Hand-over after the visit to a toy company that supplies chain stores.

They want a dancing toy robot with a lit propeller on its head, for children of three and up, 200,000 a year. The company builds battery toys on its own benches with screwdrivers and small hand presses. Nothing may need adjusting there, and it must not be possible to fit the legs out of step.

What it does, over and over until it is switched off:
- It plays a tune and flashes. The propeller turns, with lights in its blades.
- The robot stands on its feet, does the splits with its arms rising, spins on the spot with both feet off the floor, and stands up again by itself.
- It makes at least one full turn each time it spins. On fresh cells a whole dance takes no more than 5 s.

Limits:
- With its limbs down and the propeller at any angle, it fits a gift box 240 mm high, 155 mm wide and 100 mm deep inside.
- With its limbs out it stays within a 220 mm circle.
- It weighs no more than 450 g with cells.
- It runs at 4.5 V on three AA cells (IEC LR6, up to 14.5 mm across and 50.5 mm long), which the company packs with all its toys. They must be reachable only with a tool, and any fastener must stay in the cover.

Use: indoors, on smooth hard floors. Children will hold a leg or an arm at any moment of the dance, for as long as they like, and put fingers in the propeller. Nothing may break, overheat or hurt, and the dance must carry on correctly afterwards.

Standards: EN 71-1 and EN IEC 62115.

# The design

**What the dance asks for**

The robot must lower itself, spin without its feet, and get up again. Getting up is the hard load: the legs are splayed and have to lift the body. The second hard case is a child holding a limb while the motor runs. The third is balance, because a tall toy will spin on a small base.

**Spinning without feet**

Under the body I put a pedestal that the motor always turns. With the legs down its pad hangs 18.5 mm above the floor and turns in the air. When the legs swing out, rollers in the heels run apart and the body sinks. After about 45° of swing the pad lands and grips, and the body turns instead. No clutch or position switch is needed.

A pair of driven wheels would also turn the toy, but with the feet up it would stand on a line between two contacts. The pad's rim supports it all round, on a 34.5 mm circle. A separate spin motor would need something to tell it when the feet are up.

The legs swing 61° in all. At the end the hip is 40.5 mm above the floor and the roller's axis 18.3 mm below the hip. That leaves 40.5 − 18.3 − 10 = 12 mm under the feet.

**One plate moves four limbs**

A crank of 4 mm throw drives a slider up and down by 8 mm on the front of the gearbox. Racks on the slider turn the legs at 7.5 mm radius, and forks swing the arms through 37° by pins 12.6 mm from the shoulders. Links from crank to legs would do the same, but add a piece and two pivots for each leg. The racks and forks are moulded in one with the plate.

The worst lift comes as the pad leaves the floor, with the line from hip to roller 52° from plumb. The body without legs is about 312 g, or 3.06 N, so the slider needs 3.06 × 49.6 × sin 52° / 7.5 = 16 N. Friction may make that 20 N. At the full 450 g it would be about 25 N with friction, so I stay well under that mass.

**A hand on the leg**

A slipping clutch in the gears protects only the gears. With the crank at either end of its stroke, a forced leg pushes straight on the crank pin and nothing slips. So the crank drives a yoke, and the yoke drives the slider through a spring that gives in both directions at any crank angle.

The spring is 0.9 mm wire, 7 mm across, with 16 coils, 38 mm free and 26 mm fitted. At 1.84 N/mm it is preloaded to 1.84 × 12 = 22 N, only a tenth above the dance's 20 N, whose friction is a guess to be measured first. A limb held for a whole stroke raises it to 1.84 × 20 = 37 N; I size the slider for 38 N. The slider returns to step by itself.

**Slow enough to stay upright**

One 130-size motor with a 12 ohm winding drives both movements. Its free speed is 6,500 rpm.
- Pedestal: 4 × 5.25 × 3 = 63 to 1, so about 103 rpm.
- Crank: 4 × 5.25 × 4 × 4 = 336 to 1.

Lifting takes 20 N × 4 mm = 80 mN m, plus about 25 mN m of friction in the crank's journal. The crank has 0.62 × 336 × 0.9⁴ = 137 mN m rated and 287 mN m at stall. A turn with a limb held needs about 170 mN m.

The cells lie behind the spin axis, so the head is set 2 mm forward. The centre of mass should then lie within 3 mm of the axis (estimate). At 103 rpm, on fresh cells, the unbalance tips the toy with about 20 mN m, while weight on the pad's edge holds it with 3.6 N × 17.25 mm = 62 mN m. At two and a half times that speed it would fall. Eight-tooth pinions in the two stages next to the motor keep the spin slow, and no faster winding may be fitted.

**Light in a turning propeller**

A second 130 motor in the head, with the dance motor's 12 ohm winding, turns the propeller through 4 to 1. Two brass slip rings and two phosphor-bronze wipers feed a lamp strip in the blades. The span is 83 mm and the tips are rounded. The wipers drag with about 2 × 0.5 N × 0.3 × 4 mm = 1.2 mN m, and the propeller has 0.62 × 4 × 0.9 = 2.2 mN m rated. At motor stall a tip pushes with 4.7 mN m / 41.5 mm = 0.11 N.

**Materials and moulds**

At 200,000 a year nearly every plastic piece is injection moulded.
- Shells are ABS, 1.5 mm thick on head and torso and 1.3 mm on the limbs, with draft and screw bosses moulded in.
- Visor, chest window, hands and propeller are tinted PC.
- In the main train every mesh pairs acetal with nylon, module 0.5. The slider is acetal and the yoke nylon.
- The pad is pressed natural rubber.
- Pedestal shaft, lay shaft and heel axles are headed from steel wire; the idler shaft is a bought dowel.
- Cell contacts and wipers are stamped strip.

The hardest-worked gear is the idler's nylon pinion: 170 mN m / 10 mm = 17 N over 5.2 mm of face, about 26 MPa at the root.

**Cells, board and leads**

Three cells lie crosswise in the back. A slide switch breaks the plus lead. One board behind the chest window carries sound, lamps and motor switching. Each motor has its own resettable fuse that trips at 0.5 A, against a short. A propeller motor that draws 0.55 A when held would trip it on fresh cells, but perhaps not on weak ones. So both motors have the 12 ohm winding, which limits their stall to 0.34 A. That heats a stalled winding with 0.34² × 12 = 1.4 W; its temperature has yet to be worked out.

Keyed plugs take the supply, the main motor and a six-wire harness that runs up through the neck. The two-way plugs of supply and motor are alike, so they could be swapped by mistake; before release one must get another number of ways. Clips and a fence keep the supply leads off the racks. No wire enters a limb.

**Putting it together**

The gearbox is closed first and screwed into the torso's back. The legs and arms go onto their posts and against their inner stops. With the crank at its top, the slider goes on from the front. The first tooth of each rack is longer and then enters only the right gap in the leg; a leg one tooth out keeps the slider off its posts. About 3 mm lower, with the crank not set, a long tooth could enter a wrong gap. So a lug on one of the board's posts passes through a notch in the slider only within 0.8 mm of its top. Once on, the slider runs free behind the lug. This costs one moving core in the mould of the gearbox's front. Board, head and chest follow. Four screws from behind, two of them under the cells, release the chest for service. One captive screw opens the battery door.

**Check against the brief**

- Tune, flashing, lit propeller: provided for; the board's components other than its sockets, the strip's lamps and the tune aren't in the model yet.
- Spin with feet up: 12 mm of clearance. The pad is down for about a third of each 3.5 s dance, which gives about 1.8 turns less the run-up. To be tested.
- Dance within 5 s: about 17 crank turns a minute under load, 3.5 s. To be tested.
- Box: met, at 217 × 138 × 83 mm with the propeller pointing fore and aft.
- Circle: met, at about 190 mm over the raised hands.
- Mass: met. The target I set was 300 g with cells; adding up the pieces gives nearer 366 g, to be weighed.
- Cells and tool access: met, with 15 mm a cell, 54.9 mm between contacts for cell and spring, and one captive screw.
- Held limb: the spring limits the slider to 37 N, and the crank needs 170 of its 287 mN m. Stress in slider and gears, also when a held limb stops the spin, must still be set against their fatigue limits. Heat in a long hold, and a limb forced hard against its stop, are to be tested. A finger between closing leg and pedestal, 2 mm apart at the end, gets up to 37 × 7.5 / 40 = 7 N; the gap must be widened or guarded.
- Held propeller: the 12 ohm winding limits the current to 0.34 A for as long as it is held, on fresh cells or weak ones. At that current the fuse may trip late or not at all. Finger safety and heat are to be tested.
- No adjusting: met.
- Benches: missed. The propeller is welded, windows, hands and toes are glued and leads soldered. Such pieces must come in joined, or the buyer must agree to the work.
- Legs in step: met. At its top the slider's long teeth enter only the right gaps. A wrong gap would need it about 3 mm lower, and the lug stops it beyond 0.8 mm.
- EN 71-1 and EN IEC 62115, drops included: to be tested.

Balance is the weak spot. A sample must dance on fresh alkaline cells before moulds are cut. Standing, the toy bears a slope of about 10° if balanced, but only about 9° backward with heavy cells. It will also wander a little, because its feet touch down while it still turns.

design.py (build123d, millimetres) builds the pieces and their assembly, and ends with product, the parts list, where each made piece names the folder of its shop programs. Its other words: bodies: what moves as one, the first standing still; joins: how the copies of a body hold; joints: a tree, each at 0 in the pose drawn; holds_by: the pair that keeps a setting, or hand, or load; stops: copies that meet at the end of a range; loops: pins that close a linkage; couples: gears, screws, belts and cables; cables: drawn only; order: each copy with the way it comes from, and how far; show: about six seconds of the product at work; along: threaded on before the wire is fixed; bends: pressed aside as the other moves; yearly: how many are made in a year; spec: the ratings, loads, sizes and flows of such a product; drives: what moves each axis. Part 1 of 3:

FILE: design.py
"""Dancing toy robot: it does the splits, lands on its pedestal and spins, under a lit propeller."""

import math
from bisect import bisect
from functools import cache
from itertools import accumulate

from build123d import *


FRONT, BACK = -1, 1
SIDES = (1, -1)
CUT, KEEP = Mode.SUBTRACT, Mode.INTERSECT
STANDING = (Align.CENTER, Align.CENTER, Align.MIN)
HANGING = (Align.CENTER, Align.CENTER, Align.MAX)
FORWARD = Rot(90, 0, 0)  # lays a piece's z toward the front
BACKWARD = Rot(-90, 0, 0)
ABOUT = Rot(0, 0, 180)
OVER = Rot(180, 0, 0)

HEIGHT, WIDTH = 217, 138
WALL, THIN = 1.5, 1.3  # head and torso; limbs and gearbox
SEAM_W, SEAM_DEEP, CREASE_DEEP = 0.8, 0.45, 0.3  # panel lines; in the limbs' thinner walls

# Thread-forming screws and their bosses
SCREW, PILOT, CLEAR, WELL = 2.2, 1.7, 2.5, 4.8
BOSS, SLEEVE, FLOOR, SOCKET = 4.4, 7.4, 1.5, 0.8
USUAL, LONG, WAIST = 6.5, 9.5, 1.6

# Head, about its own centre
HEAD_Y, HEAD_Z = -2, 158  # set forward, the head keeps the centre of mass within 3 of the spin axis
HEAD_A, HEAD_R, HEAD_END = 57, 37.7, 49.5
EAR_R, EAR_TIP = 16.5, 58
HEAD_SCREWS = [(s * x, z) for s in SIDES for x, z in ((28, 23.5), (36, -18))]
VISOR = [(0, -17.8, 40), (16, -15.5, 30), (36.7, -10.6, 1), (36.7, 6.4, 1), (26.2, 14, 0.8), (23, 8.2, 0.8), (0, 11, 90)]
BROW = [(0, 16.4), (12, 16), (23, 14.8), (33, 21), (38.5, 29.5)]
CHEEK = [(16.4, -15), (22.5, -36)]
CHIN = [(0, -32), (7, -31.4), (14, -29.7), (19.7, -27.3)]
CROWN = [(0, -26, 100), (21.5, -23.5, 3), (22.5, 14, 3)]
NECK_W, NECK_D, NECK_FOOT = 24, 24, -41.4
SPEAKER_D, SPEAKER_Y, SPEAKER_Z = 27, 32, -2
FACET = 3.6  # pitch of the lenses' triangular cells

# Propeller drive, heights from the head's centre
FRAME_Z, FRAME_T = 8, 1.5
FRAME_POST_X, SPINDLE_WHEEL = 19.5, 11.8
RING_D, RING_BORE, RING_H, RING_Z = 8, 6, 3, (18, 23)
RING_LEAD, RING_NOTCH_W, RING_NOTCH_R = 0.25, 1, 3.5
WIPER_X, WIPER_FOOT, WIPER_HALF, WIPER_T, WIPER_PRESS = 15, 3.8, 2.6, 0.3, 0.7
WIPER_Y = RING_D / 2 - WIPER_PRESS + WIPER_FOOT
WIPER_Z = [z - 1.3 for z in RING_Z]
EYE_X, EYE_Y, EYE_Z = 19, -19, -2
WIRE_WAY = 2.7

# Propeller, about the middle of its blades
PROP_Z, PROP_SPAN, PROP_T, PROP_WALL, HUB_R, HUB_DROP = 201, 83, 4.6, 1.1, 10.4, 5.5
STRIP_T, STRIP_Z = 0.8, PROP_WALL - PROP_T / 2
SPINDLE_TOP = PROP_Z - HEAD_Z + STRIP_Z - PROP_WALL

# Torso: height, half width, depth to the front and to the back
CHEST = [(53, 37.5, 33, 25), (66, 38.7, 35.5, 27), (78, 38.7, 37, 27), (88, 38.7, 37, 27), (96, 38, 36, 27),
         (102, 36, 34.5, 27), (108, 33.8, 32.5, 26.5), (116, 33.2, 29, 25), (127, 32.5, 25, 21)]
SADDLE_Z = 120
CROTCH = [(0, 43.6, 50), (19.5, 46.3, 5), (19.5, 66, 2)]
CROTCH_CREST = [(0, 52.5, 25), (13, 54, 2), (13, 63, 2)]
WINDOW = [(0, 75, 70), (20.3, 77.3, 3), (28.4, 89, 1.5), (19.5, 104.5, 1.5)]
DOTS, DOT_D = [(s * x, z) for s in SIDES for x, z in ((6.2, 70), (18.4, 70.7))], 5.4
BAY_SCREWS = [(s * 16.5, 110) for s in SIDES]
GROIN = (13.4, 47.2)  # inner corner of the thigh's room
RECESS = [(31.3, 68.4, 0.5), (35.4, 83.3, 1), (46, 83.3, 0.5)]  # sloping floor and top of the flank's recess, 12 clear of the raised thigh

# Battery bay for three IEC LR6 (AA) cells
PACK_Y, BAY_FLOOR, BAY_X, BAY_Z, CELL_PITCH = 31.2, 14.6, 28.2, 90.5, 15
CELL_D, CELL_L = 14.3, 50.3
CELL_Y = BAY_FLOOR + CELL_D / 2 + 0.05
BAY_LOW, BAY_HIGH = BAY_Z - 1.5 * CELL_PITCH, BAY_Z + 1.5 * CELL_PITCH
DOOR_Y = PACK_Y - WALL
DOOR_SCREW, DOOR_SINK, DOOR_TAB, TONGUE_X = (-14.5, 62.9), 1.9, 4.5, 7
CONTACT_T, CONTACT_W, CONTACT_H, CONTACT_DIMPLE = 0.4, 12.4, 2 * (CELL_Y - BAY_FLOOR), 0.6
CONTACT_X = BAY_X - 0.05 - CONTACT_T
CELL_END = CONTACT_X - CONTACT_DIMPLE
CELL_SPRING = CONTACT_X + CELL_END - CELL_L
SWITCH_Z, SWITCH_Y, SWITCH_EARS, SWITCH_THROW = 61.3, 23.6, 7.5, 3

# Limbs
SHOULDER, SHOULDER_R, ARM_ANGLE = (37.5, 111.5), 9.5, 16.5
HIP, HIP_R, LEG_ANGLE = (23.5, 59), 13.5, 25
ROOT, ROOT_GAP, HIP_HUB = 3, 3.3, 9  # half thicknesses of the limbs' roots
HIP_DISC, TONGUE = 11.2, (6, 7, 13.4)  # the leg's root: a disc, and a tongue's half widths and length
LUG, LUG_R = (-136, -62), 13.2  # stop lug on the arm's root, degrees from plumb
HIP_SPARE, ARM_SPARE = 3, 2  # degrees from each end of the dance to the limb's stop
# Arm, hanging plumb: length from the shoulder, inner edge, outer edge, half depth
ARM = [(-2, 0, 7, 5), (2, -1.5, 11.7, 7), (6, -1.5, 14.8, 8.3), (12, -1.5, 17, 9.3), (20, -2, 19, 10),
       (28, 1, 20.3, 9.8), (37, 3.5, 19.2, 9), (46.5, 3, 16.5, 7.6)]
ARM_SCREWS = [(8.5, -18), (11.3, -36.5)]
WRIST_X, WRIST_Z = 9.8, -46
HAND = [(3.4, -46.2, 1.7), (15.6, -46.2, 1.7), (16.6, -52, 8), (15.8, -58, 5), (12.9, -63.5, 5), (3.6, -69.3, 1.8),
        (0.2, -66, 1.8), (5.4, -57.6, 3), (2.8, -52.5, 3)]
HAND_CREST = [(5, -47.2, 1.7), (13.5, -47.2, 1.7), (14.2, -52, 6), (13.5, -57.3, 4), (11.2, -61.8, 4), (5, -66.4, 1.7),
              (2.2, -64, 1.7), (6.6, -57.6, 3), (4.4, -52.3, 3)]
THUMB = [(4, -48, 1), (6.5, -52.5, 1), (1, -60, 1), (-1.8, -57.4, 1)]
KNUCKLES = [[(7.4, -56.4), (12, -55.6), (17.5, -56.2)], [(5.6, -61), (9, -62), (12.6, -64.8)]]
# Thigh, across and along the leg from the hip
THIGH, THIGH_D = [(-14, 9.3, 1), (12.9, 9.8, 1), (11.3, 21.6, 1.5), (-14.7, 21.6, 1.5)], 12.5
THIGH_CREST = [(-11, 10, 1), (10, 10.5, 1), (9, 20.8, 1), (-11.5, 20.8, 1)]
KNEE, KNEE_W, KNEE_D, BAND_W = (-1.5, 23.6), 18.6, 9.8, 3
# Shin and foot, as they stand on the floor
SHIN, SHIN_D = [(21, 29.5, 2), (44.3, 40.2, 2), (51, 34, 12), (56.3, 25.9, 0.8), (44, 14.6, 3), (42.6, 8, 4),
                (36.6, 0.7, 0.8), (21.7, 0.7, 9.3)], 20
SHIN_CREST = [(24.5, 28.3, 2), (40, 35.4, 2), (44.5, 30.5, 9), (50.3, 22.2, 0.8), (43, 15.2, 3), (41.6, 8.5, 4),
              (36, 1.9, 0.8), (23, 1.9, 8)]
TOE, TOE_D = [(56.5, 25.8, 0.8), (65.5, 23.5, 5), (69.3, 12, 7), (68, 6.7, 2.5), (36.9, 0.7, 0.6), (42.8, 7.9, 4),
              (44.2, 14.5, 3)], SHIN_D + 1.6
TOE_CREST = [(51.5, 19.6, 0.8), (58, 18.3, 3), (62, 12.5, 4), (61.3, 8.3, 1.2), (40, 2.7, 0.5), (44.1, 8, 3),
             (45.2, 13.9, 2.5)]
CALF = [(41.6, 39.5), (42.4, 34.5), (44, 30), (46.5, 26), (49.5, 23)]
ANKLE, ANKLE_R, TOE_PEG = (40, 16), 8.2, (56, 14)
HEEL, HEEL_R, HEEL_W = (31, 10), 10, 18  # this wide, the toy stands on a slope of 10 degrees
HEEL_HUB, HEEL_SEAT, HEEL_AXLE = 12.4, 3.4, 16  # half lengths
TREAD_W, TREAD_RIBS, HEEL_GATE = 3, 40, (4.8, 0)
PEDESTAL_R, PAD_Z, PEDESTAL_TOP, PEDESTAL_SHAFT = 18, 18.5, 41.4, 4
HUB_D = PEDESTAL_SHAFT + 3

# Gear train, on greased shafts in moulded holes
MODULE, SHIFT, BACKLASH, SHAFT = 0.5, 0.35, 0.06, 2
PINION, WHEEL, MOTOR_CROWN, SPIN_CROWN = 10, 40, 32, 30
CENTRES = MODULE * (PINION + WHEEL) / 2
FAST_PINION, FAST_SHIFT = 8, 0.5  # the two light stages next to the main motor; they keep the spin slow enough for the toy to stay up
LAY_WHEEL = PINION + WHEEL - FAST_PINION
PINION_L, MOTOR_SHAFT, RUNNING, TIGHT = 5.4, 8, 0.1, 0.04  # a motor's pinion is pressed on flush with the shaft's end
LAY_FACE, IDLER_FACE, CRANK_FACE = -8.9, 3.7, 6.8  # the wheels' inner faces, forward of the case's seam
LAY_COLLAR, COLLAR_D = (-3.9, 1.1), 2.6  # lay gear and pinion are pressed up to it
CRANK_W, CRANK_SHIFT = 5.4, -0.25  # fuller teeth, since the load parts this pair by the play of its bearings
CRANK_HUB = 3.7  # it passes over the spin crown's teeth
GATE_SUNK = 0.4  # a gate's stub lies this far under a face that runs or seats
CRANK_Z = 64.5
IDLER_Z = CRANK_Z + CENTRES
MOTOR_Z = IDLER_Z + 12
CASE_R, CASE_FRONT, CASE_BACK, CASE_FOOT = 12.4, -14, 13, PEDESTAL_TOP + 0.05
FLANGE_X, FLANGE_T, GUIDE_X = 17.2, 1.5, 18
MOUNTS = [(s * FLANGE_X, z) for s in SIDES for z in (86.2, 101.5)]
GUIDES = [(s * GUIDE_X, z) for s in SIDES for z in (74, 93.5)]
CASE_SCREWS = [(s * 6.8, 49.3) for s in SIDES]
THROW, CRANK_ANGLE, CRANK_PIN, JOURNAL = 4, 18, 3.6, 12.6
HIP_MODULE, HIP_TEETH = 1, 15
HIP_PITCH_R = HIP_MODULE * HIP_TEETH / 2

# Yoke and slider lie one on the other on the gearbox's face; depths are y
YOKE_Y, YOKE_T, SLIDER_T, OVERRUN = CASE_FRONT - 0.3, 2.4, 1.8, 0.7
SLIDER_Y = YOKE_Y - YOKE_T - 0.2
HIP_FRONT, RACK_BACK, MASTER_BACK, FORK_BACK = SLIDER_Y + 0.7, -8.5, -5.5, -3.6
SPRING_Y, BLADE_W, BLADE_L = -18.5, 2, 3.3
OVERLOAD_COIL = dict(wire=0.9, outer=7, active_coils=16, free_length=38, fitted_length=26)
LEVER, LEVER_RISE, LEVER_PIN, LEVER_TIP = 12.6, 2.3, 4, -6.6
LEVER_REACH = math.sqrt(LEVER**2 - LEVER_RISE**2)
PIN_X = -THROW * math.sin(math.radians(CRANK_ANGLE))
PIN_Z = CRANK_Z + THROW * math.cos(math.radians(CRANK_ANGLE))
RISE = CRANK_Z + THROW - PIN_Z  # what the slider has left to climb
FALL = 2 * THROW - RISE
SPRING_LOW = PIN_Z + 5.7
SPRING_HIGH = SPRING_LOW + OVERLOAD_COIL["fitted_length"]
HIP_RANGE = [-math.degrees(RISE / HIP_PITCH_R), math.degrees(FALL / HIP_PITCH_R)]
ARM_RANGE = [math.degrees(math.asin(LEVER_RISE / LEVER) - math.asin((LEVER_RISE + move) / LEVER)) for move in (RISE, -FALL)]

# Sound board; the sockets' pins are clipped to 1 behind it
BOARD_W, BOARD_H, BOARD_T, BOARD_Y, BOARD_Z = 42, 39, 1.2, -25.5, 81.5
BOARD_HOLES = [(s * 9.3, 3.5) for s in SIDES]
PLUG_PITCH, PLUG_ROW = 2, 12
PLUGS = {"J1": (-11.5, 2), "J3": (0, 6), "J2": (11.5, 2)}  # place and ways


# ---------------------------------------------------------------- shapes that many pieces share

def tan(degrees):
    return math.tan(math.radians(degrees))


def turned(x, z, angle):
    """A point swung outward about the origin, as a limb swings."""
    c, s = math.cos(math.radians(angle)), math.sin(math.radians(angle))
    return x * c - z * s, x * s + z * c


def mirrored(half):
    """A whole outline from its right half."""
    return half + [(-p[0], *p[1:]) for p in reversed(half) if p[0]]


def oblong(x0, x1, z0, z1, r=0.5):
    return [(x0, z0, r), (x1, z0, r), (x1, z1, r), (x0, z1, r)]


def sector(centre, r0, r1, start, end):
    """The corners of a piece of ring, between two angles that count outward from plumb."""
    half = (end - start) / 4
    spots = [(r0, start, 0.3), (r1, start, 0.3), *((r1 / math.cos(math.radians(half)), start + k * half, r1 / 2) for k in (1, 3)), (r1, end, 0.3), (r0, end, 0.3)]
    return [(centre[0] + turned(0, -r, angle)[0], centre[1] + turned(0, -r, angle)[1], radius) for r, angle, radius in spots]


def flipped(corners, side):
    return [(side * p[0], *p[1:]) for p in corners]


def across(y):
    """The upright plane at depth y, drawn on in x and z."""
    return Plane.XZ.offset(-y)


def level(z):
    return Plane.XY.offset(z)


def outline(corners, inset=0.0):
    """A closed outline through corners (u, v, radius), moved inward by inset."""
    points, arcs = [Vector(c[0], c[1]) for c in corners], []
    hand = math.copysign(1, sum(points[i - 1].cross(p).Z for i, p in enumerate(points)))
    for i, p in enumerate(points):
        a, b = (p - points[i - 1]).normalized(), (points[(i + 1) % len(points)] - p).normalized()
        turn = math.atan2(a.cross(b).Z, a.dot(b)) * hand
        inward = Vector(-(a + b).Y, (a + b).X).normalized() * hand
        p = p + inward * (inset / math.cos(turn / 2))
        r = max(corners[i][2] - math.copysign(1, turn) * inset, 0.3)
        run = r * abs(math.tan(turn / 2))
        arcs.append((p - a * run, p + inward * math.copysign(r / math.cos(turn / 2) - r, turn), p + b * run))
    return Wire([e for i, arc in enumerate(arcs)
                 for e in (Edge.make_three_point_arc(*arc), Edge.make_line(arc[2], arcs[(i + 1) % len(arcs)][0]))])


def slab(corners, start, end, inset=0.0, draft=1.0, on=across):
    """An outline drawn from start to end, narrowing by its draft."""
    first = on(start) * outline(corners, inset)
    if not draft:
        return Solid.extrude(Face(first), on(end).origin - on(start).origin)
    return Solid.make_loft([first, on(end) * outline(corners, inset + abs(end - start) * tan(draft))], ruled=True)


def peg(u, v, root, tip, d, draft=0.6, on=across):
    """A round post or core pin, d across at its tip."""
    way, length = on(tip).origin - on(root).origin, abs(tip - root)
    base = Plane(on(root).from_local_coords((u, v)), z_dir=way)
    if not draft:
        return Solid.make_cylinder(d / 2, length, base)
    return Solid.make_cone(d / 2 + length * tan(draft), d / 2, length, base)


def brick(x0, x1, y0, y1, z0, z1):
    return Solid.make_box(abs(x1 - x0), abs(y1 - y0), abs(z1 - z0), Plane((min(x0, x1), min(y0, y1), min(z0, z1))))


def pillow(base, crest, depth, wall=0.0, on=across):
    """A half shell's body, rounding in from its rim (base) to its flat face (crest). With wall: the room inside."""
    side = math.copysign(1, depth)
    start, end, wires = -side * 0.5 * bool(wall), depth - side * wall, []
    for inward, up in ((0, 0), (0.015, 0.22), (0.06, 0.44), (0.16, 0.64), (0.34, 0.81), (0.62, 0.93), (1, 1)):
        corners = [tuple(u + (v - u) * inward for u, v in zip(a, b)) for a, b in zip(base, crest)]
        wires.append(on(start + (end - start) * up) * outline(corners, wall + abs(depth) * up * tan(1)))
    return Solid.make_loft(wires)


def dome(u, v, start, waist, top, r, on=across):
    """A drafted barrel from start to waist, closed by a dome of radius r."""
    way = (on(top).origin - on(start).origin).normalized()
    barrel, cap = abs(waist - start), abs(top - waist)
    with BuildPart() as shape:
        with BuildSketch(Plane.XZ):
            with BuildLine():
                Polyline((0, barrel + cap), (0, 0), (r + barrel * tan(1), 0), *([(r, barrel)] if barrel else []))
                EllipticalCenterArc((0, barrel), r, cap, start_angle=0, arc_size=90)
            make_face()
        revolve(axis=Axis.Z)
    return Plane(on(start).from_local_coords((u, v)), x_dir=(0.6, 0.8, 0) if on is level else (0.6, 0, 0.8), z_dir=way) * shape.solid()


def stroke(points, y0, y1, width=SEAM_W):
    """The thin blade that draws a panel line through points (x, z)."""
    path, left, right = [Vector(p) for p in points], [], []
    for i, p in enumerate(path):
        ways = [(b - a).normalized() for a, b in zip(path[max(i - 1, 0):i + 1], path[max(i, 1):i + 2])]
        along = (ways[0] + ways[-1]).normalized()
        aside = Vector(-along.Y, along.X) * (width / 2 / along.dot(ways[0]))
        left.append(p + aside)
        right.append(p - aside)
    return Solid.extrude(Face(across(y0) * Wire.make_polygon(left + right[::-1])), (0, y1 - y0, 0))


def both_ways(half):
    """A line across the middle, from its right half."""
    return flipped(half[:0:-1], -1) + half


def cells(corners, y0, y1):
    """Blades for the triangular cells of a lens."""
    field, rise, blades = Face(outline(corners, 1.7)), FACET * 0.8, []
    box = field.bounding_box()
    for row in range(int(box.size.Y / rise) + 1):
        for k in range(-12, 12):
            x, z = (k + row % 2 / 2) * FACET, box.min.Y + 0.3 + row * rise
            cell = [(x - 0.42 * FACET, z), (x + 0.42 * FACET, z), (x, z + 0.84 * rise)]
            if all(field.is_inside(p) for p in cell):
                blades.append(Solid.extrude(Face(across(y0) * Wire.make_polygon(cell)), (0, y1 - y0, 0)))
    return blades


def sleeves(spots, outside, seat=0):
    """The back half's screw tubes; each ends in a socket for the front half's boss."""
    return [peg(x, z, outside, seat - SOCKET, SLEEVE) for x, z in spots]


def wells(spots, outside, seat=0, wall=0.0):
    """The wells that the screws go down."""
    return [peg(x, z, outside, seat + FLOOR - wall / 2, WELL + wall) for x, z in spots]


def screw_seats(spots, seat=0):
    return [peg(x, z, seat + y0, seat + y1, d, draft) for x, z in spots
            for y0, y1, d, draft in ((FLOOR + 1, -0.5, CLEAR, 0), (-SOCKET - 0.1, 0, BOSS + 0.2, 12))]


def bosses(spots, root, tip=0, on=across):
    return [peg(u, v, root, tip, BOSS, on=on) for u, v in spots]


def pilots(spots, mouth, bottom, on=across):
    """Tapered holes that the screws form their threads in."""
    tip = PILOT + 0.05 - 2 * abs(mouth - bottom) * tan(0.6)
    return [peg(u, v, mouth + math.copysign(0.1, mouth - bottom), bottom, tip, on=on) for u, v in spots]


def section(x, y0, y1, z0, z1, n, side):
    """Half a rounded section across X: y0 to y1 wide, up to z1 or down to z0. n is 2 for an ellipse, more for a fuller one."""
    y, half, high = (y0 + y1) / 2, (y1 - y0) / 2, z1 if side > 0 else z0
    lean = min(tan(1.5) * abs(high), 0.6 * half)
    turns = [k * math.pi / 400 for k in range(401)]
    rise = [abs(math.sin(t)) ** (2 / n) if 0 < k < 400 else 0 for k, t in enumerate(turns)]
    fine = [Vector(x, y + (half - lean * r) * math.copysign(abs(math.cos(t)) ** (2 / n), math.cos(t)), high * r)
            for t, r in zip(turns, rise)]
    run = [0, *accumulate((b - a).length for a, b in zip(fine, fine[1:]))]
    spots = [(bisect(run, s := run[-1] * k / 12) - 1, s) for k in range(1, 12)]
    points = [fine[0], *(fine[i] + (fine[i + 1] - fine[i]) * ((s - run[i]) / (run[i + 1] - run[i])) for i, s in spots), fine[-1]]
    ways = [Vector(0, -lean, way * high).normalized() * (run[-1] / 12) for way in (1, -1)]
    curve = Edge.make_spline(points, ways, parameters=list(range(13)), scale=False)
    return Wire([curve, Edge.make_line((x, y0, 0), (x, y1, 0))])


def domed(row, depth):
    """Rows that close an end over depth."""
    x, y0, y1, z0, z1 = row
    y = (y0 + y1) / 2
    return [(x + depth * (1 - math.sqrt(1 - f * f)), y + (y0 - y) * f, y + (y1 - y) * f, z0 * f, z1 * f)
            for f in (0.3, 0.4, 0.5, 0.6, 0.7, 0.8, 0.87, 0.93, 0.97, 0.99, 1)]


def even(rows, count):
    """Rows at even steps, on curves that pass through the given ones without overshoot."""
    steps = [math.hypot(b[0] - a[0], max(abs(v - u) for u, v in zip(a[1:], b[1:]))) for a, b in zip(rows, rows[1:])]
    rates = [[(v - u) / h for u, v in zip(a, b)] for a, b, h in zip(rows, rows[1:], steps)]
    slopes = [rates[0], *([2 * p * q / (p + q) if p * q > 0 else 0 for p, q in zip(a, b)] for a, b in zip(rates, rates[1:])), rates[-1]]
    out = []
    for i in range(count):
        s, k = i * sum(steps) / (count - 1), 0
        while k < len(steps) - 1 and s > steps[k]:
            s, k = s - steps[k], k + 1
        t, h = s / steps[k], steps[k]
        out.append([(1 + 2 * t) * (1 - t) ** 2 * a + t * (1 - t) ** 2 * h * p + t * t * (3 - 2 * t) * b + t * t * (t - 1) * h * q
                    for a, b, p, q in zip(rows[k], rows[k + 1], slopes[k], slopes[k + 1])])
    return out


def lofted(rows, n, side, wall, at, count, domes=None):
    """The front or back half of a smooth body through rows (x, y0, y1, z0, z1). With wall: the room inside it."""
    def slope(k, i):
        a, b = rows[max(k - 1, 0)], rows[min(k + 1, len(rows) - 1)]
        return (b[i] - a[i]) / (b[0] - a[0])

    past = 0.5 * bool(wall)  # a room reaches past the rim
    inner = [(r[0], *(r[i] + (wall * math.hypot(1, slope(k, i)) - past * (i > 2)) * (1 if i % 2 else -1) for i in range(1, 5)))
             for k, r in enumerate(rows)]
    first, last = (inner[0][0] + wall, *inner[0][1:]), (inner[-1][0] - wall, *inner[-1][1:])
    ends = (domed(first, domes[0] - wall / 2), domed(last, wall / 2 - domes[1])[::-1]) if domes else ([first], [last])
    at = at.offset(-side * past)
    return Solid.make_loft([at * section(*row, n, side) for row in even(ends[0] + inner[1:-1] + ends[1], count)])


def involute(angle):
    return math.tan(angle) - angle


def tooth_angle(teeth, module, shift, r):
    """Half the angle that a tooth takes up at radius r; pressure angle 20."""
    base = module * teeth / 2 * math.cos(math.radians(20))
    thick = module * (math.pi / 2 + 2 * shift * tan(20) - 2 * BACKLASH)
    return thick / (module * teeth) + involute(math.radians(20)) - involute(math.acos(min(base / r, 1)))


def gear(teeth, module=MODULE, shift=None, phase=None, inset=0.0):
    """An involute gear's face, thinned by inset. A pinion has a tooth on the y axis, a wheel a gap."""
    shift = (SHIFT if teeth == PINION else -SHIFT) if shift is None else shift
    phase = (90 if teeth <= PINION else 90 + 180 / teeth) if phase is None else phase
    pitch = module * teeth / 2
    root, tip = pitch + module * (shift - 1.25) - inset, pitch + module * (shift + (0.8 if teeth <= PINION else 1)) - inset
    start = max(root, pitch * math.cos(math.radians(20)))
    radii = (start, 0.55 * start + 0.45 * tip, tip)

    def spot(k, way, r):
        angle = math.radians(phase + 360 * k / teeth) + way * (tooth_angle(teeth, module, shift, r) - 1.3 * inset / r)
        return Vector(r * math.cos(angle), r * math.sin(angle))

    edges = []
    for k in range(teeth):
        edges += [Edge.make_three_point_arc(*(spot(k, way, r) for r in radii)) for way in (-1, 1)]
        edges.append(Edge.make_line(spot(k, -1, tip), spot(k, 1, tip)))
        gap = [spot(k, 1, root), spot(k + 1, -1, root)]
        if start > root + 0.05:
            gap = [spot(k, 1, start), *gap, spot(k + 1, -1, start)]
        else:
            gap = [spot(k, 1, start), spot(k + 1, -1, start)]
        edges += [Edge.make_line(a, b) for a, b in zip(gap, gap[1:])]
    face = Face(Wire(edges))
    return face if face.normal_at().Z > 0 else -face


def crown_root(pinion, shift):
    """How far the roots of a crown's teeth lie from its pinion's axis."""
    return MODULE * (pinion / 2 + shift + 1.25)


CROWN_ROOT, MOTOR_CROWN_ROOT = crown_root(PINION, SHIFT), crown_root(FAST_PINION, FAST_SHIFT)


def crown_teeth(teeth, pinion=PINION, shift=SHIFT):
    """Face teeth that point up at a pinion whose axis lies in z = 0; a gap lies on +y."""
    pitch, root, wires = MODULE * teeth / 2, crown_root(pinion, shift), []
    tip = root - 2.25 * MODULE
    for r in (pitch - 0.2, pitch + 0.9):
        rolling = MODULE * pinion / 2 * r / pitch
        flank = math.tan(math.acos(math.cos(math.radians(20)) * pitch / r))
        step = 2 * math.pi * r / teeth
        thick = step - 2 * rolling * tooth_angle(pinion, MODULE, shift, rolling) - 4 * BACKLASH * MODULE
        top, foot = (min(thick + 2 * (h - rolling) * flank, step - 0.35) / 2 for h in (tip, root))
        wires.append(Wire.make_polygon([(r, -foot, -root), (r, foot, -root), (r, top, -tip), (r, -top, -tip)]))
    tooth = Solid.make_loft(wires, ruled=True)
    return [Rot(0, 0, 90 + 360 * (k + 0.5) / teeth) * tooth for k in range(teeth)]


def spun(profile):
    """A round body about z from its profile (r, z)."""
    with BuildPart() as shape:
        with BuildSketch(Plane.XZ):
            with BuildLine():
                Polyline(*profile, close=True)
            make_face()
        revolve(axis=Axis.Z)
    return shape.solid()


def bore(d, z0, z1):
    """A shaft's hole, with a lead-in at both ends."""
    return spun([(0, z0), (d / 2 + 0.2, z0), (d / 2, z0 + 0.3), (d / 2, z1 - 0.3), (d / 2 + 0.2, z1), (0, z1)])


def funnel(u, v, mouth, way, d):
    """The lead-in of a hole at depth mouth, which runs on that way along y."""
    return peg(u, v, mouth - way * 0.1, mouth + way * 0.35, d - 0.1, 45)


def dimple(spot, face, way, d):
    """The hollow that a gate lies in, so that its stub stays under the face."""
    return peg(*spot, face - way * 0.1, face + way * GATE_SUNK, d, 15, level)


# ---------------------------------------------------------------- head

@cache
def egg(wall=0.0):
    """The head's oval, or what lies wall inside it."""
    end = HEAD_END - wall
    with BuildPart() as shape:
        with BuildSketch(Plane.XZ):
            Ellipse(HEAD_A - wall, HEAD_R - wall)
            Polygon((-end - 2, 0), (end + 2, 0), (end - 2, HEAD_R), (2 - end, HEAD_R), align=None, mode=KEEP)
        revolve(axis=Axis.X)
    return shape.solid()


def neck(side, wall=0.0):
    """Half the square neck, or the wire way through it."""
    bottom = NECK_FOOT - bool(wall)
    return slab(oblong(-NECK_W / 2, NECK_W / 2, bottom - wall, -30), -side * bool(wall), side * (NECK_D / 2 - wall), wall)


def ear_hole(grow=0.0):
    return Solid.make_cylinder(EAR_R + 0.2 + grow, 2 * EAR_TIP, Plane.YZ.offset(-EAR_TIP).rotated((90, 0, 0)))


def crown_hole(inset=0.0):
    return slab(mirrored(CROWN), 20, 45, inset, 0, level)


def speaker_holes():
    spots = [(0, 0)] + [turned(0, r, 360 * k / n) for r, n in ((5.5, 5), (10.8, 10)) for k in range(n)]
    return [peg(x, SPEAKER_Z + z, SPEAKER_Y + 0.5, HEAD_R + 1, 1.8, 0) for x, z in spots]


def head_shell(side, lines):
    far = side * (HEAD_R + 1)
    with BuildPart() as ring:  # the rib behind each ear's brim
        with BuildSketch(Plane.XZ):
            Polygon((45.6, 15), (46.7, 15), (47, 24), (44.1, 24), align=None)
        revolve(axis=Axis.X)
        add(egg(WALL / 2), mode=KEEP)
    with BuildPart() as shell:
        add(egg())
        add(brick(-EAR_TIP, EAR_TIP, 0, far, -50, 50), mode=KEEP)
        add(neck(side))
        add(slab(oblong(-NECK_W / 2 - 2.5, NECK_W / 2 + 2.5, NECK_FOOT - 0.1, NECK_FOOT + 1.4), 0, side * (NECK_D / 2 + 2.5), draft=0.6))
        add([egg(WALL), neck(side, WALL), ear_hole(), crown_hole()], mode=CUT)
        add([stroke(line, 0, far).cut(egg(SEAM_DEEP)) for line in lines], mode=CUT)
        rib = ring.part & brick(0, EAR_TIP, 0, far, -50, 50)
        add([rib, rib.mirror(Plane.YZ)])
    return shell.part


def make_head_front():
    with BuildPart() as head:
        add(head_shell(FRONT, [both_ways(BROW), CHEEK, flipped(CHEEK, -1), both_ways(CHIN)]))
        add(slab(mirrored(VISOR), -15, -HEAD_R - 1, draft=0), mode=CUT)
        add([boss & egg(WALL / 2) for boss in bosses(HEAD_SCREWS, -HEAD_R)])
        add(slab(oblong(-0.8, 0.8, -HEAD_R, FRAME_Z - 27.2), -HEAD_R, 1.5 - CENTRES, draft=0.6) & egg(WALL / 2))  # rib under the propeller's motor
        add(pilots(HEAD_SCREWS, 0, -9), mode=CUT)
    return head.part


def make_head_back():
    with BuildPart() as head:
        add(head_shell(BACK, [both_ways(BROW)]))
        add([tube & egg(WALL / 2) for tube in sleeves(HEAD_SCREWS, HEAD_R)])
        seat = peg(0, SPEAKER_Z, HEAD_R, SPEAKER_Y - 2.5, SPEAKER_D + 2.7) & egg(WALL / 2)
        add(seat.cut(peg(0, SPEAKER_Z, SPEAKER_Y - 3, SPEAKER_Y, SPEAKER_D + 0.2), peg(0, SPEAKER_Z, SPEAKER_Y - 1, HEAD_R, SPEAKER_D - 2)))
        add(wells(HEAD_SCREWS, HEAD_R) + screw_seats(HEAD_SCREWS) + speaker_holes(), mode=CUT)
    return head.part


def lens(body, corners, near, far):
    """A window that stands flush in a shell, with a flange behind the wall and a field of cells."""
    def field(inset):
        return slab(corners, near, far, inset, 0)

    with BuildPart() as pane:
        add(body(0) & field(0.15))
        add(body(WALL + 0.1) & field(-1.5))
        add(body(WALL + 1.3), mode=CUT)
        add(body(WALL - 0.1) & field(1.4), mode=CUT)
        add(Compound(cells(corners, near, far)).cut(body(0.25)), mode=CUT)
    return pane.part


def make_visor():
    return lens(egg, mirrored(VISOR), -12, -HEAD_R - 1)


def make_ear():
    """A cup whose brim is trapped between the head's shells; z runs outward from the head's centre."""
    with BuildPart() as ear:
        with BuildSketch(Plane.XZ):
            with BuildLine():
                Polyline((0, EAR_TIP), (13.4, EAR_TIP - 0.4), (14, 54.3), (EAR_R - 0.1, 50.8), (EAR_R, 48.1), (17.4, 48.1), (17.4, 47),
                         (15.1, 47), (15, 50.3), (12.6, 53.8), (12.1, 56.3), (0, 56.6), close=True)
            make_face()
        revolve(axis=Axis.Z)
        fillet(ear.edges().filter_by(GeomType.CIRCLE).filter_by(lambda e: abs(e.radius - 13.4) < 0.01), 1)
        with PolarLocations(14.2, 8, start_angle=22.5):  # shallow facets round the tip
            with Locations(Pos(0, 0, 56.6) * Rot(0, -12, 0)):
                Box(1.8, 8, 4.4, mode=CUT)
    return ear.part


FRAME_POSTS = [(s * FRAME_POST_X, 0) for s in SIDES]
SLEEVE_FOOT, SLEEVE_TOP, SLEEVE_D = RING_Z[1] + RING_H, PROP_Z - HEAD_Z - HUB_DROP - 0.1, 8.1
BUSH_FOOT, BUSH_TOP = SLEEVE_FOOT + 1.4, SLEEVE_TOP - 0.4


def make_crown():
    """The black panel in the head's top. It is the spindle's upper bearing and carries the propeller drive."""
    top = HEAD_SCREWS[0][1] + SLEEVE / 2 + 0.2
    with BuildPart() as crown:
        add(egg(WALL + 0.1) & slab(mirrored(CROWN), 12, 45, -1.5, 0, level))
        add(egg(WALL - 0.6) & crown_hole(0.15))
        add(egg(WALL + 1.3), mode=CUT)
        add([egg(WALL + 0.2) & slab(oblong(s * 22.5, s * 29.5, 0.2, 3.4), 40, top, on=level) for s in SIDES])  # rest on the screw tubes
        add([post & egg(WALL + 0.7) for post in bosses(FRAME_POSTS, HEAD_R, FRAME_Z + FRAME_T - 0.6, level)])
        add([peg(0, 0, 35.5, BUSH_FOOT, SLEEVE_D + 2.9, on=level), peg(0, 0, 35, BUSH_TOP, SLEEVE_D + 2.7, on=level)])
        add(peg(0, 0, BUSH_FOOT, BUSH_TOP, SLEEVE_D + 0.2, on=level), mode=CUT)
        add(pilots(FRAME_POSTS, FRAME_Z + FRAME_T - 0.6, FRAME_Z + 9, level), mode=CUT)
    return crown.part


def motor_can(z0, z1, grow=0.0, draft=0.0):
    """The section of a 130 motor: 20 across, 15 over the flats."""
    return peg(0, 0, z0, z1, 20 + 2 * grow, draft, level) & slab(oblong(-15, 15, -7.5 - grow, 7.5 + grow), z1, z0, 0, -draft, level)


WIPER_POSTS = [(-s * WIPER_X, s * WIPER_Y, z) for s, z in zip(SIDES, WIPER_Z)]


def make_rotor_frame():
    """Hangs under the crown."""
    top = FRAME_Z + FRAME_T
    with BuildPart() as frame:
        add(slab(oblong(-24, 24, -22.5, 13, 3), FRAME_Z, top, draft=0, on=level))
        add(peg(0, 0, top, top + 1.7, 6, on=level))
        for x, y, z in WIPER_POSTS:  # two cheeks clock each wiper's foot
            add([peg(x, y, top, z, BOSS, on=level), slab(oblong(x - 0.6, x + 0.6, y - WIPER_FOOT - 0.5, y + WIPER_FOOT + 0.5, 0.3), z, top, draft=-0.5, on=level)])
            add([slab(oblong(x - WIPER_HALF, x + WIPER_HALF, y + s * (WIPER_FOOT + 0.04), y + s * (WIPER_FOOT + WALL), 0.3), z + 2.2, top, draft=-0.5, on=level)
                 for s in SIDES])
        add([peg(x, y, top, top + 0.8, SLEEVE, on=level) for x, y in FRAME_POSTS])
        with Locations((0, -CENTRES)):  # pocket for the 130 motor
            add(motor_can(FRAME_Z, FRAME_Z - 13, WALL, 1))
            add(motor_can(FRAME_Z - 13, FRAME_Z - 2.8, 0.25, 0.8), mode=CUT)
            add(motor_can(FRAME_Z - 2.8, FRAME_Z, -0.03), mode=CUT)
            add(peg(0, 0, FRAME_Z, top, 6.6, 0, level), mode=CUT)  # passes the pinion; the pocket locates the can
        for s in SIDES:
            add(slab(oblong(s * EYE_X - 3.4, s * EYE_X + 3.4, EYE_Y - 1.6, EYE_Y), FRAME_Z, EYE_Z - 1.5, draft=0.6, on=level))
            add([peg(s * EYE_X, EYE_Z, EYE_Y + 1, EYE_Y - 3, 3.1, 0),
                 brick(s * EYE_X - 1.55, s * EYE_X + 1.55, EYE_Y + 1, EYE_Y - 3, EYE_Z, EYE_Z - 2)], mode=CUT)
        add(bore(3.15, FRAME_Z, top + 1.7), mode=CUT)
        add([hole for x, y, z in WIPER_POSTS for hole in pilots([(x, y)], z, z - 7, level)], mode=CUT)
        add([peg(x, y, z0, z1, d, draft, level) for x, y in FRAME_POSTS
             for z0, z1, d, draft in ((FRAME_Z, top, CLEAR, 0), (top + 1, top - 0.6, BOSS + 0.2, 8))], mode=CUT)
    return frame.part


def spindle_flat(grow=0.0):
    return slab(oblong(2.25 + grow, 6, -4, 4), SPINDLE_TOP + 1, SPINDLE_TOP - 6.5 + 4 * grow, draft=0.6, on=level)


def make_spindle():
    """The propeller's shaft with its wheel, two seats for the slip rings and two grooves for their wires.."""
    foot, r = SPINDLE_WHEEL - 0.5, RING_BORE / 2
    with BuildPart() as spindle:
        add(spun([(0, FRAME_Z - 0.3), (1.2, FRAME_Z - 0.3), (1.5, FRAME_Z + 0.2), (1.5, foot), (3, foot), (3, SPINDLE_WHEEL),
                  (3.7, SPINDLE_WHEEL), (3.6, RING_Z[0]), (r + 0.05, RING_Z[0]), (r + 0.05, RING_Z[0] + 2.5), (r + 0.025, RING_Z[1]),
                  (r + 0.025, RING_Z[1] + 2.5), (r - 0.01, SLEEVE_FOOT + 0.3), (r - 0.15, SPINDLE_TOP - 0.3), (r - 0.4, SPINDLE_TOP), (0, SPINDLE_TOP)]))
        with BuildSketch(level(SPINDLE_WHEEL)):
            add(gear(WHEEL))
        extrude(amount=2.2)
        add([slab(oblong(-1, 1, s * 2.22, s * 5, 0.4), SPINDLE_TOP + 0.1, foot + 2.8, draft=0.5, on=level) for s in SIDES], mode=CUT)
        add(spindle_flat(), mode=CUT)
        add(pilots([(0, 0)], SPINDLE_TOP, SPINDLE_TOP - 9, level), mode=CUT)
    return spindle.part


def make_slip_ring():
    """Its lead is soldered into the notch before the ring is pressed on, and guides it down the spindle's groove.."""
    with BuildPart() as ring:
        Cylinder(RING_D / 2, RING_H, align=STANDING)
        Cylinder(RING_BORE / 2, RING_H, align=STANDING, mode=CUT)
        chamfer(ring.edges().filter_by(GeomType.CIRCLE).filter_by(lambda e: e.radius < RING_D / 2 - 0.1), RING_LEAD)
        add(brick(0, RING_NOTCH_R, -RING_NOTCH_W / 2, RING_NOTCH_W / 2, 0, RING_H), mode=CUT)
    return ring.part


def make_ring_spacer():
    with BuildPart() as spacer:  # keeps the two slip rings apart
        Cylinder(RING_D / 2 + 0.1, RING_Z[1] - RING_Z[0] - RING_H, align=STANDING)
        Cylinder(RING_BORE / 2 + 0.1, RING_H, align=STANDING, mode=CUT)
    return spacer.part


def make_spindle_sleeve():
    """The spindle's journal. It covers the wires, stops the upper slip ring, and its flange takes a pull on the propeller.."""
    r = SLEEVE_D / 2
    with BuildPart() as sleeve:
        add(spun([(0, SLEEVE_FOOT), (r + 1, SLEEVE_FOOT), (r + 1, SLEEVE_FOOT + 1), (r + 0.1, SLEEVE_FOOT + 1), (r, SLEEVE_TOP - 0.3),
                  (r - 0.2, SLEEVE_TOP), (0, SLEEVE_TOP)]))
        add(peg(0, 0, SLEEVE_FOOT, SLEEVE_TOP, RING_BORE - 0.08, on=level).cut(spindle_flat(0.08)), mode=CUT)
    return sleeve.part


WIPER_BEND, WIPER_LEAF, WIPER_TOP, WIPER_L = 0.9, 2, 3.8, WIPER_X + 3


def make_wiper():
    """An upright leaf that presses on a slip ring with 0.5 N. It slides in endwise between two cheeks, and the ring bends it aside.."""
    outer = WIPER_BEND + WIPER_T
    with BuildPart() as wiper:
        with BuildSketch(Plane.YZ):
            with BuildLine():
                Polyline((outer - WIPER_FOOT, 0), (WIPER_FOOT, 0), (WIPER_FOOT, WIPER_T), (outer - WIPER_FOOT, WIPER_T))
                RadiusArc((outer - WIPER_FOOT, WIPER_T), (WIPER_T - WIPER_FOOT, outer), WIPER_BEND)
                Polyline((WIPER_T - WIPER_FOOT, outer), (WIPER_T - WIPER_FOOT, WIPER_TOP), (-WIPER_FOOT, WIPER_TOP), (-WIPER_FOOT, outer))
                RadiusArc((-WIPER_FOOT, outer), (outer - WIPER_FOOT, 0), -outer)
            make_face()
        extrude(amount=WIPER_HALF, both=True)
        add(brick(0, WIPER_L, -WIPER_FOOT, WIPER_T - WIPER_FOOT, WIPER_TOP - WIPER_LEAF, WIPER_TOP))
        Cylinder(CLEAR / 2, 2, mode=CUT)
    return wiper.part


# ---------------------------------------------------------------- propeller

def blades(side, wall=0.0):
    """The long pair of blades and the stubby pair across them, above (1) or below (-1) the seam."""
    tip = PROP_SPAN / 2
    long = [(0, -6.6, 60), (tip, -4.7, 3.6), (tip, 4.7, 3.6), (0, 6.6, 60)]
    crest = [(0, -5.4, 60), (tip - 1, -3.7, 2.7), (tip - 1, 3.7, 2.7), (0, 5.4, 60)]
    return [pillow(mirrored(long), mirrored(crest), side * PROP_T / 2, wall, level),
            pillow(oblong(-5, 5, -16, 16, 4), oblong(-4, 4, -15, 15, 3), side * (PROP_T / 2 - 0.1), wall, level)]


def propeller_body(side, wall=0.0):
    start = -side * 0.5 * bool(wall)
    if side > 0:
        top = HEIGHT - PROP_Z
        return blades(side, wall) + [dome(0, 0, start, top - 11, top - wall, HUB_R - wall, level)]
    keel = ((start, 25.5, 4.8), (wall - 2, 25, 4.6), (wall + 0.3 - HUB_DROP, 7, 3.6))
    belly = Solid.make_loft([level(z) * outline(oblong(-x, x, -y, y, y - 0.6), wall) for z, x, y in keel], ruled=True)
    bowl = spun([(0, start), (HUB_R + 0.1 - wall, start), (HUB_R - 0.1 - wall, wall / 2 - 3.2), (6.5 - wall / 3, wall - HUB_DROP), (0, wall - HUB_DROP)])
    return blades(side, wall) + [belly, Rot(0, 0, 50) * bowl]


PROP_PEGS = [(s * 36.5, 0) for s in SIDES]


def make_propeller_top():
    with BuildPart() as top:
        add(propeller_body(1))
        add(propeller_body(1, PROP_WALL), mode=CUT)
        add([peg(x, y, PROP_T / 2 - 0.5, tip, d, 0, level) for x, y in PROP_PEGS
             for tip, d in ((STRIP_Z + STRIP_T, 3), (STRIP_Z - 0.8, 1.4))])  # through the lamp strip into the base
    return top.part


def make_propeller_base():
    floor = STRIP_Z - PROP_WALL
    with BuildPart() as base:
        add(propeller_body(-1))
        add(propeller_body(-1, PROP_WALL), mode=CUT)
        add(peg(0, 0, 0.5 - HUB_DROP, STRIP_Z, 8.2, on=level))
        add([peg(x, y, 0.3 - PROP_T / 2, -0.9 - PROP_T / 2, 2.8, 10, level) for x, y in PROP_PEGS])
        socket = peg(0, 0, -HUB_DROP - 0.1, floor, RING_BORE - 0.2, 1, level).cut(Pos(0, 0, HEAD_Z - PROP_Z) * spindle_flat(0.05))
        add([socket, peg(0, 0, floor - 1, 0, CLEAR - 0.2, 0, level)], mode=CUT)
        add([peg(0, s * WIRE_WAY, floor - 1, 0, 1, 0, level) for s in SIDES], mode=CUT)
        add([peg(x, y, 0, STRIP_Z - 0.9, 1.5, 0, level) for x, y in PROP_PEGS], mode=CUT)
    return base.part


STRIP_L, STRIP_W, STRIP_HUB, STRIP_HOLE, STRIP_PEG, STRIP_PAD = 78, 4.6, 15, 6.4, 1.6, 5.5


def make_lamp_strip():
    with BuildPart() as strip:
        with BuildSketch():
            Rectangle(STRIP_L, STRIP_W)
            Circle(STRIP_HUB / 2)
            Circle(STRIP_HOLE / 2, mode=CUT)
            with Locations(*PROP_PEGS):
                Circle(STRIP_PEG / 2, mode=CUT)
        extrude(amount=STRIP_T)
    return strip.part


# ---------------------------------------------------------------- torso

HIPS = [(s * HIP[0], HIP[1]) for s in SIDES]
SHOULDERS = [(s * SHOULDER[0], SHOULDER[1]) for s in SIDES]
HIP_SEAT, SHOULDER_SEAT = SOCKET + HIP_FRONT - 0.3, SOCKET - ROOT_GAP
THIGH_GAP = THIGH_D + 0.6


@cache
def chest(wall=0.0, side=FRONT):
    rows = [(z, -w, w, -front, back) for z, w, front, back in CHEST]
    return lofted(rows, 3, side, wall, Plane((0, 0, 0), x_dir=(0, 0, 1), z_dir=(0, 1, 0)), 30, (7, 4))


def saddle(side, wall=0.0):
    """The hollow between the shoulders that the head sits in."""
    corners = mirrored([(20, SADDLE_Z, 4), (40, SADDLE_Z + 11.3, 1)])
    return slab(corners, -side, side * 40, -wall, -1)


def battery_pack(wall=0.0):
    base = mirrored([(33, 51, 9), (32.6, 118.5, 3)])
    crest = mirrored([(30, 54.5, 6), (30, 116.5, 2)])
    depth = PACK_Y - wall
    return Solid.make_loft([across(-0.5 * bool(wall)) * outline(base, wall), across(depth) * outline(crest, wall)], ruled=True)


def bay_block():
    return slab(oblong(-BAY_X - 1.7, BAY_X + 1.7, BAY_LOW - 1.6, BAY_HIGH + 1.7, 1), PACK_Y + 1, BAY_FLOOR - THIN, draft=0.6)


def bay(grow=0.0):
    return slab(oblong(-BAY_X, BAY_X, BAY_LOW, BAY_HIGH, 0.4), BAY_FLOOR - grow, PACK_Y + 1, -grow, -0.6)


@cache
def torso_body(side, wall=0.0):
    """Chest, crotch and hip domes; on the back also the battery pack and the shoulder domes."""
    start = -side * 0.5 * bool(wall)
    with BuildPart() as body:
        add(chest(wall, side))
        add(saddle(side, wall), mode=CUT)
        add(pillow(mirrored(CROTCH), mirrored(CROTCH_CREST), -31 if side == FRONT else 21, wall))
        add([dome(x, z, start, side * (THIGH_GAP + 0.5), side * (26 - wall), HIP_R - wall) for x, z in HIPS])
        if side == BACK:
            add(battery_pack(wall) & brick(-40, 40, -2, 40, 40, BAY_Z) if wall == WALL else battery_pack(wall))
            add([dome(x, z, start, ROOT_GAP + 0.2, ROOT_GAP + SHOULDER_R - wall, SHOULDER_R - wall) for x, z in SHOULDERS])
    return body.part


def skirt(side, s):
    """The barrel round a hip, which the thigh's hollow end runs on."""
    return peg(s * HIP[0], HIP[1], side * 40, -2 * side, 2 * HIP_R - 0.7, 1)


def thigh_notches(side):
    """The room that each thigh swings in: round the skirt, and up into a recess in the flank."""
    corners = [(GROIN[0], 38, 0.5), (*GROIN, 0.5), (HIP[0], GROIN[1], 0.5), (*HIP, 0.5), *RECESS, (46, 38, 0.5)]
    return [slab(flipped(corners, s), -side, side * THIGH_GAP) for s in SIDES]


def hip_guards(side):
    """Groin, skirt and recess are one wall, which shuts the hip's teeth in.."""
    (x0, z0, _), (x1, z1, _) = RECESS[:2]
    x, z = GROIN[0] - THIN, GROIN[1] + THIN
    corners = [(*HIP, 0.5), (HIP[0] - 2, z, 0.5), (x, z, 1.5), (x, 43, 0.5), (42, 43, 0.5), (42, z1 + THIN, 0.5), (x1 - 1, z1 + THIN, 2),
               (x0 - THIN, z0 + 0.3, 0.5)]
    return [slab(flipped(corners, s), 0, side * 35, draft=-0.6).cut(peg(s * HIP[0], HIP[1], -side, side * 36, 2 * HIP_DISC + 0.2)) & torso_body(side, WALL / 2)
            for s in SIDES]


def recess_cores(side):
    """Hollows that keep the wall even where the recess's floor runs on under the chest.."""
    corners = [(40, 66, 0.5), (33, 69.5, 0.5), (35.2, 78, 0.5), (40, 78, 0.5)]
    return [slab(flipped(corners, s), side * (THIGH_GAP - 1), side * 26) & torso_body(side, WALL) for s in SIDES]


def root_slots(side):
    """The slot in each skirt for the leg's tongue; its ends are the leg's stops."""
    wide, reach = TONGUE[0] + (TONGUE[1] - TONGUE[0]) * HIP_R / TONGUE[2], HIP_R
    low, high = HIP_RANGE[0] - HIP_SPARE, HIP_RANGE[1] + HIP_SPARE
    corners = (on_leg([(-TONGUE[0], 0, 0.3), (-wide, reach, 0.3)], low) + on_leg([(0, 21, 0.3)], (low + high) / 2)
               + on_leg([(wide, reach, 0.3), (TONGUE[0], 0, 0.3)], high))
    return [slab(flipped(corners, s), side * ROOT_GAP, -side, draft=-0.6) for s in SIDES]


def shoulder_stops(side):
    """Two ribs inside each shoulder, which the arm's lug meets.."""
    low, high = LUG[0] + ARM_RANGE[0] - ARM_SPARE, LUG[1] + ARM_RANGE[1] + ARM_SPARE
    return [slab(flipped(sector(SHOULDER, SHOULDER_R + 1.9, LUG_R + 0.4, *span), s), 0, side * 25, draft=-0.6) & torso_body(side, WALL / 2)
            for span in ((low - 22, low), (high, high + 22)) for s in SIDES]

def torso_openings(side):
    """Notches in the rim for the limbs' roots, the neck and the pedestal's shaft."""
    cuts = root_slots(side) + [peg(x, z, -side, side * ROOT_GAP, 2 * (SHOULDER_R + 1.6), 0) for x, z in SHOULDERS]
    cuts.append(slab(oblong(-NECK_W / 2 - 0.2, NECK_W / 2 + 0.2, SADDLE_Z - 2.6, SADDLE_Z + 2), -side, HEAD_Y + side * (NECK_D / 2 + 0.2), draft=0.6))
    cuts.append(peg(0, 0, 42, 47, HUB_D + 0.6, 0, level))
    if side == FRONT:
        cuts += [dome(x, z, 1, -ROOT_GAP, -ROOT_GAP - SHOULDER_R - 0.4, SHOULDER_R + 0.4) for x, z in SHOULDERS]
    return cuts


def torso_shell(side):
    with BuildPart() as shell:
        add(torso_body(side))
        add(torso_body(side, WALL).cut(bay_block()) if side == BACK else torso_body(side, WALL), mode=CUT)
        add(hip_guards(side) + shoulder_stops(side))
        add([notch.cut(skirt(side, s)) for notch, s in zip(thigh_notches(side), SIDES)], mode=CUT)
        add(recess_cores(side), mode=CUT)
        for opening in torso_openings(side):
            add(opening, mode=CUT)
    return shell.part


def make_torso_front():
    collar = [(0, 116.5), (16.4, 116.5), (16.4, 121)]
    belt = [(0, 59.5), (12, 59.7), (22, 60.5), (25, 66)]
    flank = [(28, 89), (34, 89.6), (39.5, 90.4)]
    with BuildPart() as torso:
        add(torso_shell(FRONT))
        lines = [both_ways(collar), both_ways(belt), flank, flipped(flank, -1)]
        add([stroke(line, -12 if line[0][1] > 100 else 0, -40).cut(chest(SEAM_DEEP)) for line in lines], mode=CUT)
        lap = stroke(both_ways([(0, 49.6), (6, 49.9), (11, 50.8), (15.5, 52.4)]), -15, -40)
        add(lap.cut(pillow(mirrored(CROTCH), mirrored(CROTCH_CREST), -31, SEAM_DEEP)), mode=CUT)
        add(slab(mirrored(WINDOW), -20, -40, draft=0), mode=CUT)
        add([peg(x, z, -25, -40, DOT_D, 0) for x, z in DOTS], mode=CUT)
        add([boss & chest(WALL / 2) for boss in bosses(BAY_SCREWS, -40)])
        add([boss & torso_body(FRONT, WALL / 2) for boss in bosses(HIPS, -40, HIP_SEAT)])
        add(pilots(BAY_SCREWS, 0, -9) + pilots(HIPS, HIP_SEAT, HIP_SEAT - 8), mode=CUT)
    return torso.part


def make_chest_window():
    return lens(chest, mirrored(WINDOW), -20, -40)


SWITCH_SCREWS = [(s * SWITCH_EARS, SWITCH_Z) for s in SIDES]


def tongue_slots():
    return [slab(oblong(s * TONGUE_X - 3.8, s * TONGUE_X + 3.8, BAY_HIGH - 1, BAY_HIGH + 2.2), BAY_FLOOR - 2, DOOR_Y + 0.15, draft=0.6) for s in SIDES]


def door_recess():
    """Two hollows under the door: one for its screw's tab, the other for a thumb."""
    x, z = DOOR_SCREW
    return [slab(oblong(s * x - DOOR_TAB - 0.2, s * x + DOOR_TAB + 0.2, z - 3.7, top, 1.5), floor, PACK_Y + 1, draft=-0.6)
            for s in SIDES for top, floor in ((BAY_LOW + 2, DOOR_Y), (z + 3.7, DOOR_Y - DOOR_SINK))]


CLIP_X, CLIP_Z, FENCE_X = 17.5, 70, -25.2


def wire_guides(floor):
    """Two clips on the bay's floor, and a fence, keep the supply leads off the racks and the slider."""
    prongs = [oblong(x + way * 0.4, x + way * 1.7, CLIP_Z - 1.2, CLIP_Z + 1.2, 0.3) for x in (CLIP_X, -CLIP_X) for way in SIDES]
    fence = oblong(FENCE_X - 0.9, FENCE_X + 0.9, 79, 90)
    return [slab(prong, floor, floor - 3.2, draft=0.6) for prong in prongs] + [slab(fence, floor, -11, draft=0.6)]


def torso_wells(wall=0.0):
    return (wells(HIPS, PACK_Y + 1, HIP_SEAT, wall) + wells(SHOULDERS, 16, SHOULDER_SEAT, wall)
            + wells(BAY_SCREWS, BAY_FLOOR + 0.5, 0, wall))


def make_torso_back():
    """Carries the cells, the switch, the gearbox and the posts that the limbs turn on.."""
    mid_wall, floor = torso_body(BACK, WALL / 2), BAY_FLOOR - THIN + 0.3
    with BuildPart() as torso:
        add(torso_shell(BACK))
        add([slab(oblong(s * (BAY_X + 1), s * (RECESS[0][0] + 0.4), BAY_LOW - 1, BAY_LOW + 4.4), PACK_Y - 6, floor, draft=0.6) & mid_wall
             for s in SIDES])  # ties each hip's guard to the bay
        add(sleeves(HIPS, HIP_HUB + 1, HIP_SEAT))
        add([peg(x, z, PACK_Y, HIP_HUB + 0.3, SLEEVE + 1.8) & mid_wall for x, z in HIPS])  # shoulders for the legs' hubs
        add([peg(x, z, 16, 0.1, SLEEVE + 0.08) & mid_wall for x, z in SHOULDERS] + sleeves(SHOULDERS, 0.2, SHOULDER_SEAT))
        add(sleeves(BAY_SCREWS, floor) + bosses(MOUNTS, floor, FLANGE_T) + wire_guides(floor))
        add(bosses(SWITCH_SCREWS, PACK_Y - 0.5, SWITCH_Y) + [peg(*DOOR_SCREW, DOOR_Y + 0.5, DOOR_Y - DOOR_SINK - 6.5, BOSS)])
        x, z = DOOR_SCREW
        add([slab(oblong(s * x - DOOR_TAB - 1.5, s * x + DOOR_TAB + 1.5, z - 5, BAY_LOW - 0.5, 2), DOOR_Y + 0.5, DOOR_Y - DOOR_SINK - THIN, draft=0.6)
             for s in SIDES])
        add([bay(), *door_recess(), *tongue_slots()], mode=CUT)
        with BuildSketch(Plane.YZ):  # ridges between the cells
            for s in SIDES:
                z = BAY_Z + s * CELL_PITCH / 2
                Polygon((BAY_FLOOR - 0.2, z - 2.4), (BAY_FLOOR + 3, z - 0.5), (BAY_FLOOR + 3, z + 0.5), (BAY_FLOOR - 0.2, z + 2.4), align=None)
        extrude(amount=BAY_X - 6, both=True)
        for s in SIDES:  # lips that the contacts slide down behind; the door lies on them
            z = BAY_Z - s * CELL_PITCH / 2
            x0, x1 = s * (CONTACT_X - 1.55), s * (CONTACT_X - 0.1)
            for z0, z1 in ((BAY_LOW - 0.6, BAY_LOW + 2.6), (BAY_HIGH - 2.6, BAY_HIGH + 0.6), (z - 2.6, z + 2.6)):
                add(slab(oblong(x0, x1, z0, z1, 0.3), BAY_FLOOR - 0.2, DOOR_Y, draft=0.5))
            for middle in (BAY_LOW, BAY_HIGH, z):
                add(slab(oblong(x0 + s * 0.4, s * (BAY_X + 0.6), middle - 1.2, middle + 1.2, 0.3), BAY_FLOOR - 0.2, DOOR_Y - 0.5, draft=0.5))
            for z in (BAY_Z - s * CELL_PITCH, BAY_Z + s * CELL_PITCH / 2):  # slots for the contacts' tags
                add(brick(s * (BAY_X - 1.3), s * (BAY_X - 0.02), BAY_FLOOR - 2, BAY_FLOOR + 0.1, z - 2, z + 2), mode=CUT)
        add(torso_wells(), mode=CUT)
        add(screw_seats(HIPS, HIP_SEAT) + screw_seats(SHOULDERS, SHOULDER_SEAT) + screw_seats(BAY_SCREWS), mode=CUT)
        add(pilots(MOUNTS, FLANGE_T, FLANGE_T + 9) + pilots(SWITCH_SCREWS, SWITCH_Y, PACK_Y - 0.9), mode=CUT)
        add(pilots([DOOR_SCREW], DOOR_Y - DOOR_SINK, DOOR_Y - DOOR_SINK - 7), mode=CUT)
        add(slab(oblong(-3.7, 3.7, SWITCH_Z - 2.2, SWITCH_Z + 2.2), DOOR_Y - 0.5, PACK_Y + 1, draft=0), mode=CUT)
        add(slab(oblong(-5.8, 5.8, SWITCH_Z - 4, SWITCH_Z + 4, 1), PACK_Y - SEAM_DEEP, PACK_Y + 1, draft=0), mode=CUT)  # field round the switch
    return torso.part


def make_battery_door():
    """Two tongues hook under the bay's rim, and one sunk screw, whose waist keeps it in the tab, holds it shut.."""
    x, z = DOOR_SCREW
    with BuildPart() as door:
        add(slab(oblong(-BAY_X, BAY_X, BAY_LOW, BAY_HIGH, 0.6), DOOR_Y, PACK_Y, 0.05, 0))
        add([slab(oblong(x - DOOR_TAB, x + DOOR_TAB, z - 3.5, top, 1.3), DOOR_Y, face, draft=0)
             for top, face in ((BAY_LOW + 2, PACK_Y), (z + 3.5, DOOR_Y - DOOR_SINK))])
        add([slab(oblong(s * TONGUE_X - 3.2, s * TONGUE_X + 3.2, BAY_HIGH - 2.5, BAY_HIGH + 1.5), DOOR_Y, DOOR_Y - 1.3, draft=0) for s in SIDES])
        add([slab(oblong(-22, 22, BAY_Z + s * CELL_PITCH / 2 - 0.5, BAY_Z + s * CELL_PITCH / 2 + 0.5, 0.4), DOOR_Y + 0.2, DOOR_Y - 2.5, draft=0) for s in SIDES])
        add([stroke(both_ways([(0, BAY_Z + s * 9), (18, BAY_Z + s * 9), (23, BAY_Z + s * 20)]), PACK_Y - SEAM_DEEP, PACK_Y + 1) for s in SIDES], mode=CUT)
        add(slab(oblong(-12, 12, BAY_Z - 5.5, BAY_Z + 5.5), PACK_Y - 0.3, PACK_Y + 1, draft=0), mode=CUT)  # field for the maker's mark
        add([peg(x, z, DOOR_Y - DOOR_SINK, PACK_Y, WAIST + 0.2, 0), peg(x, z, PACK_Y, PACK_Y - DOOR_SINK, WELL - 0.2)], mode=CUT)
    return door.part


DIMPLE_R, TAG_W, TAG_L, TAG_HOLE = 2.7, 3.2, 5, 1.5
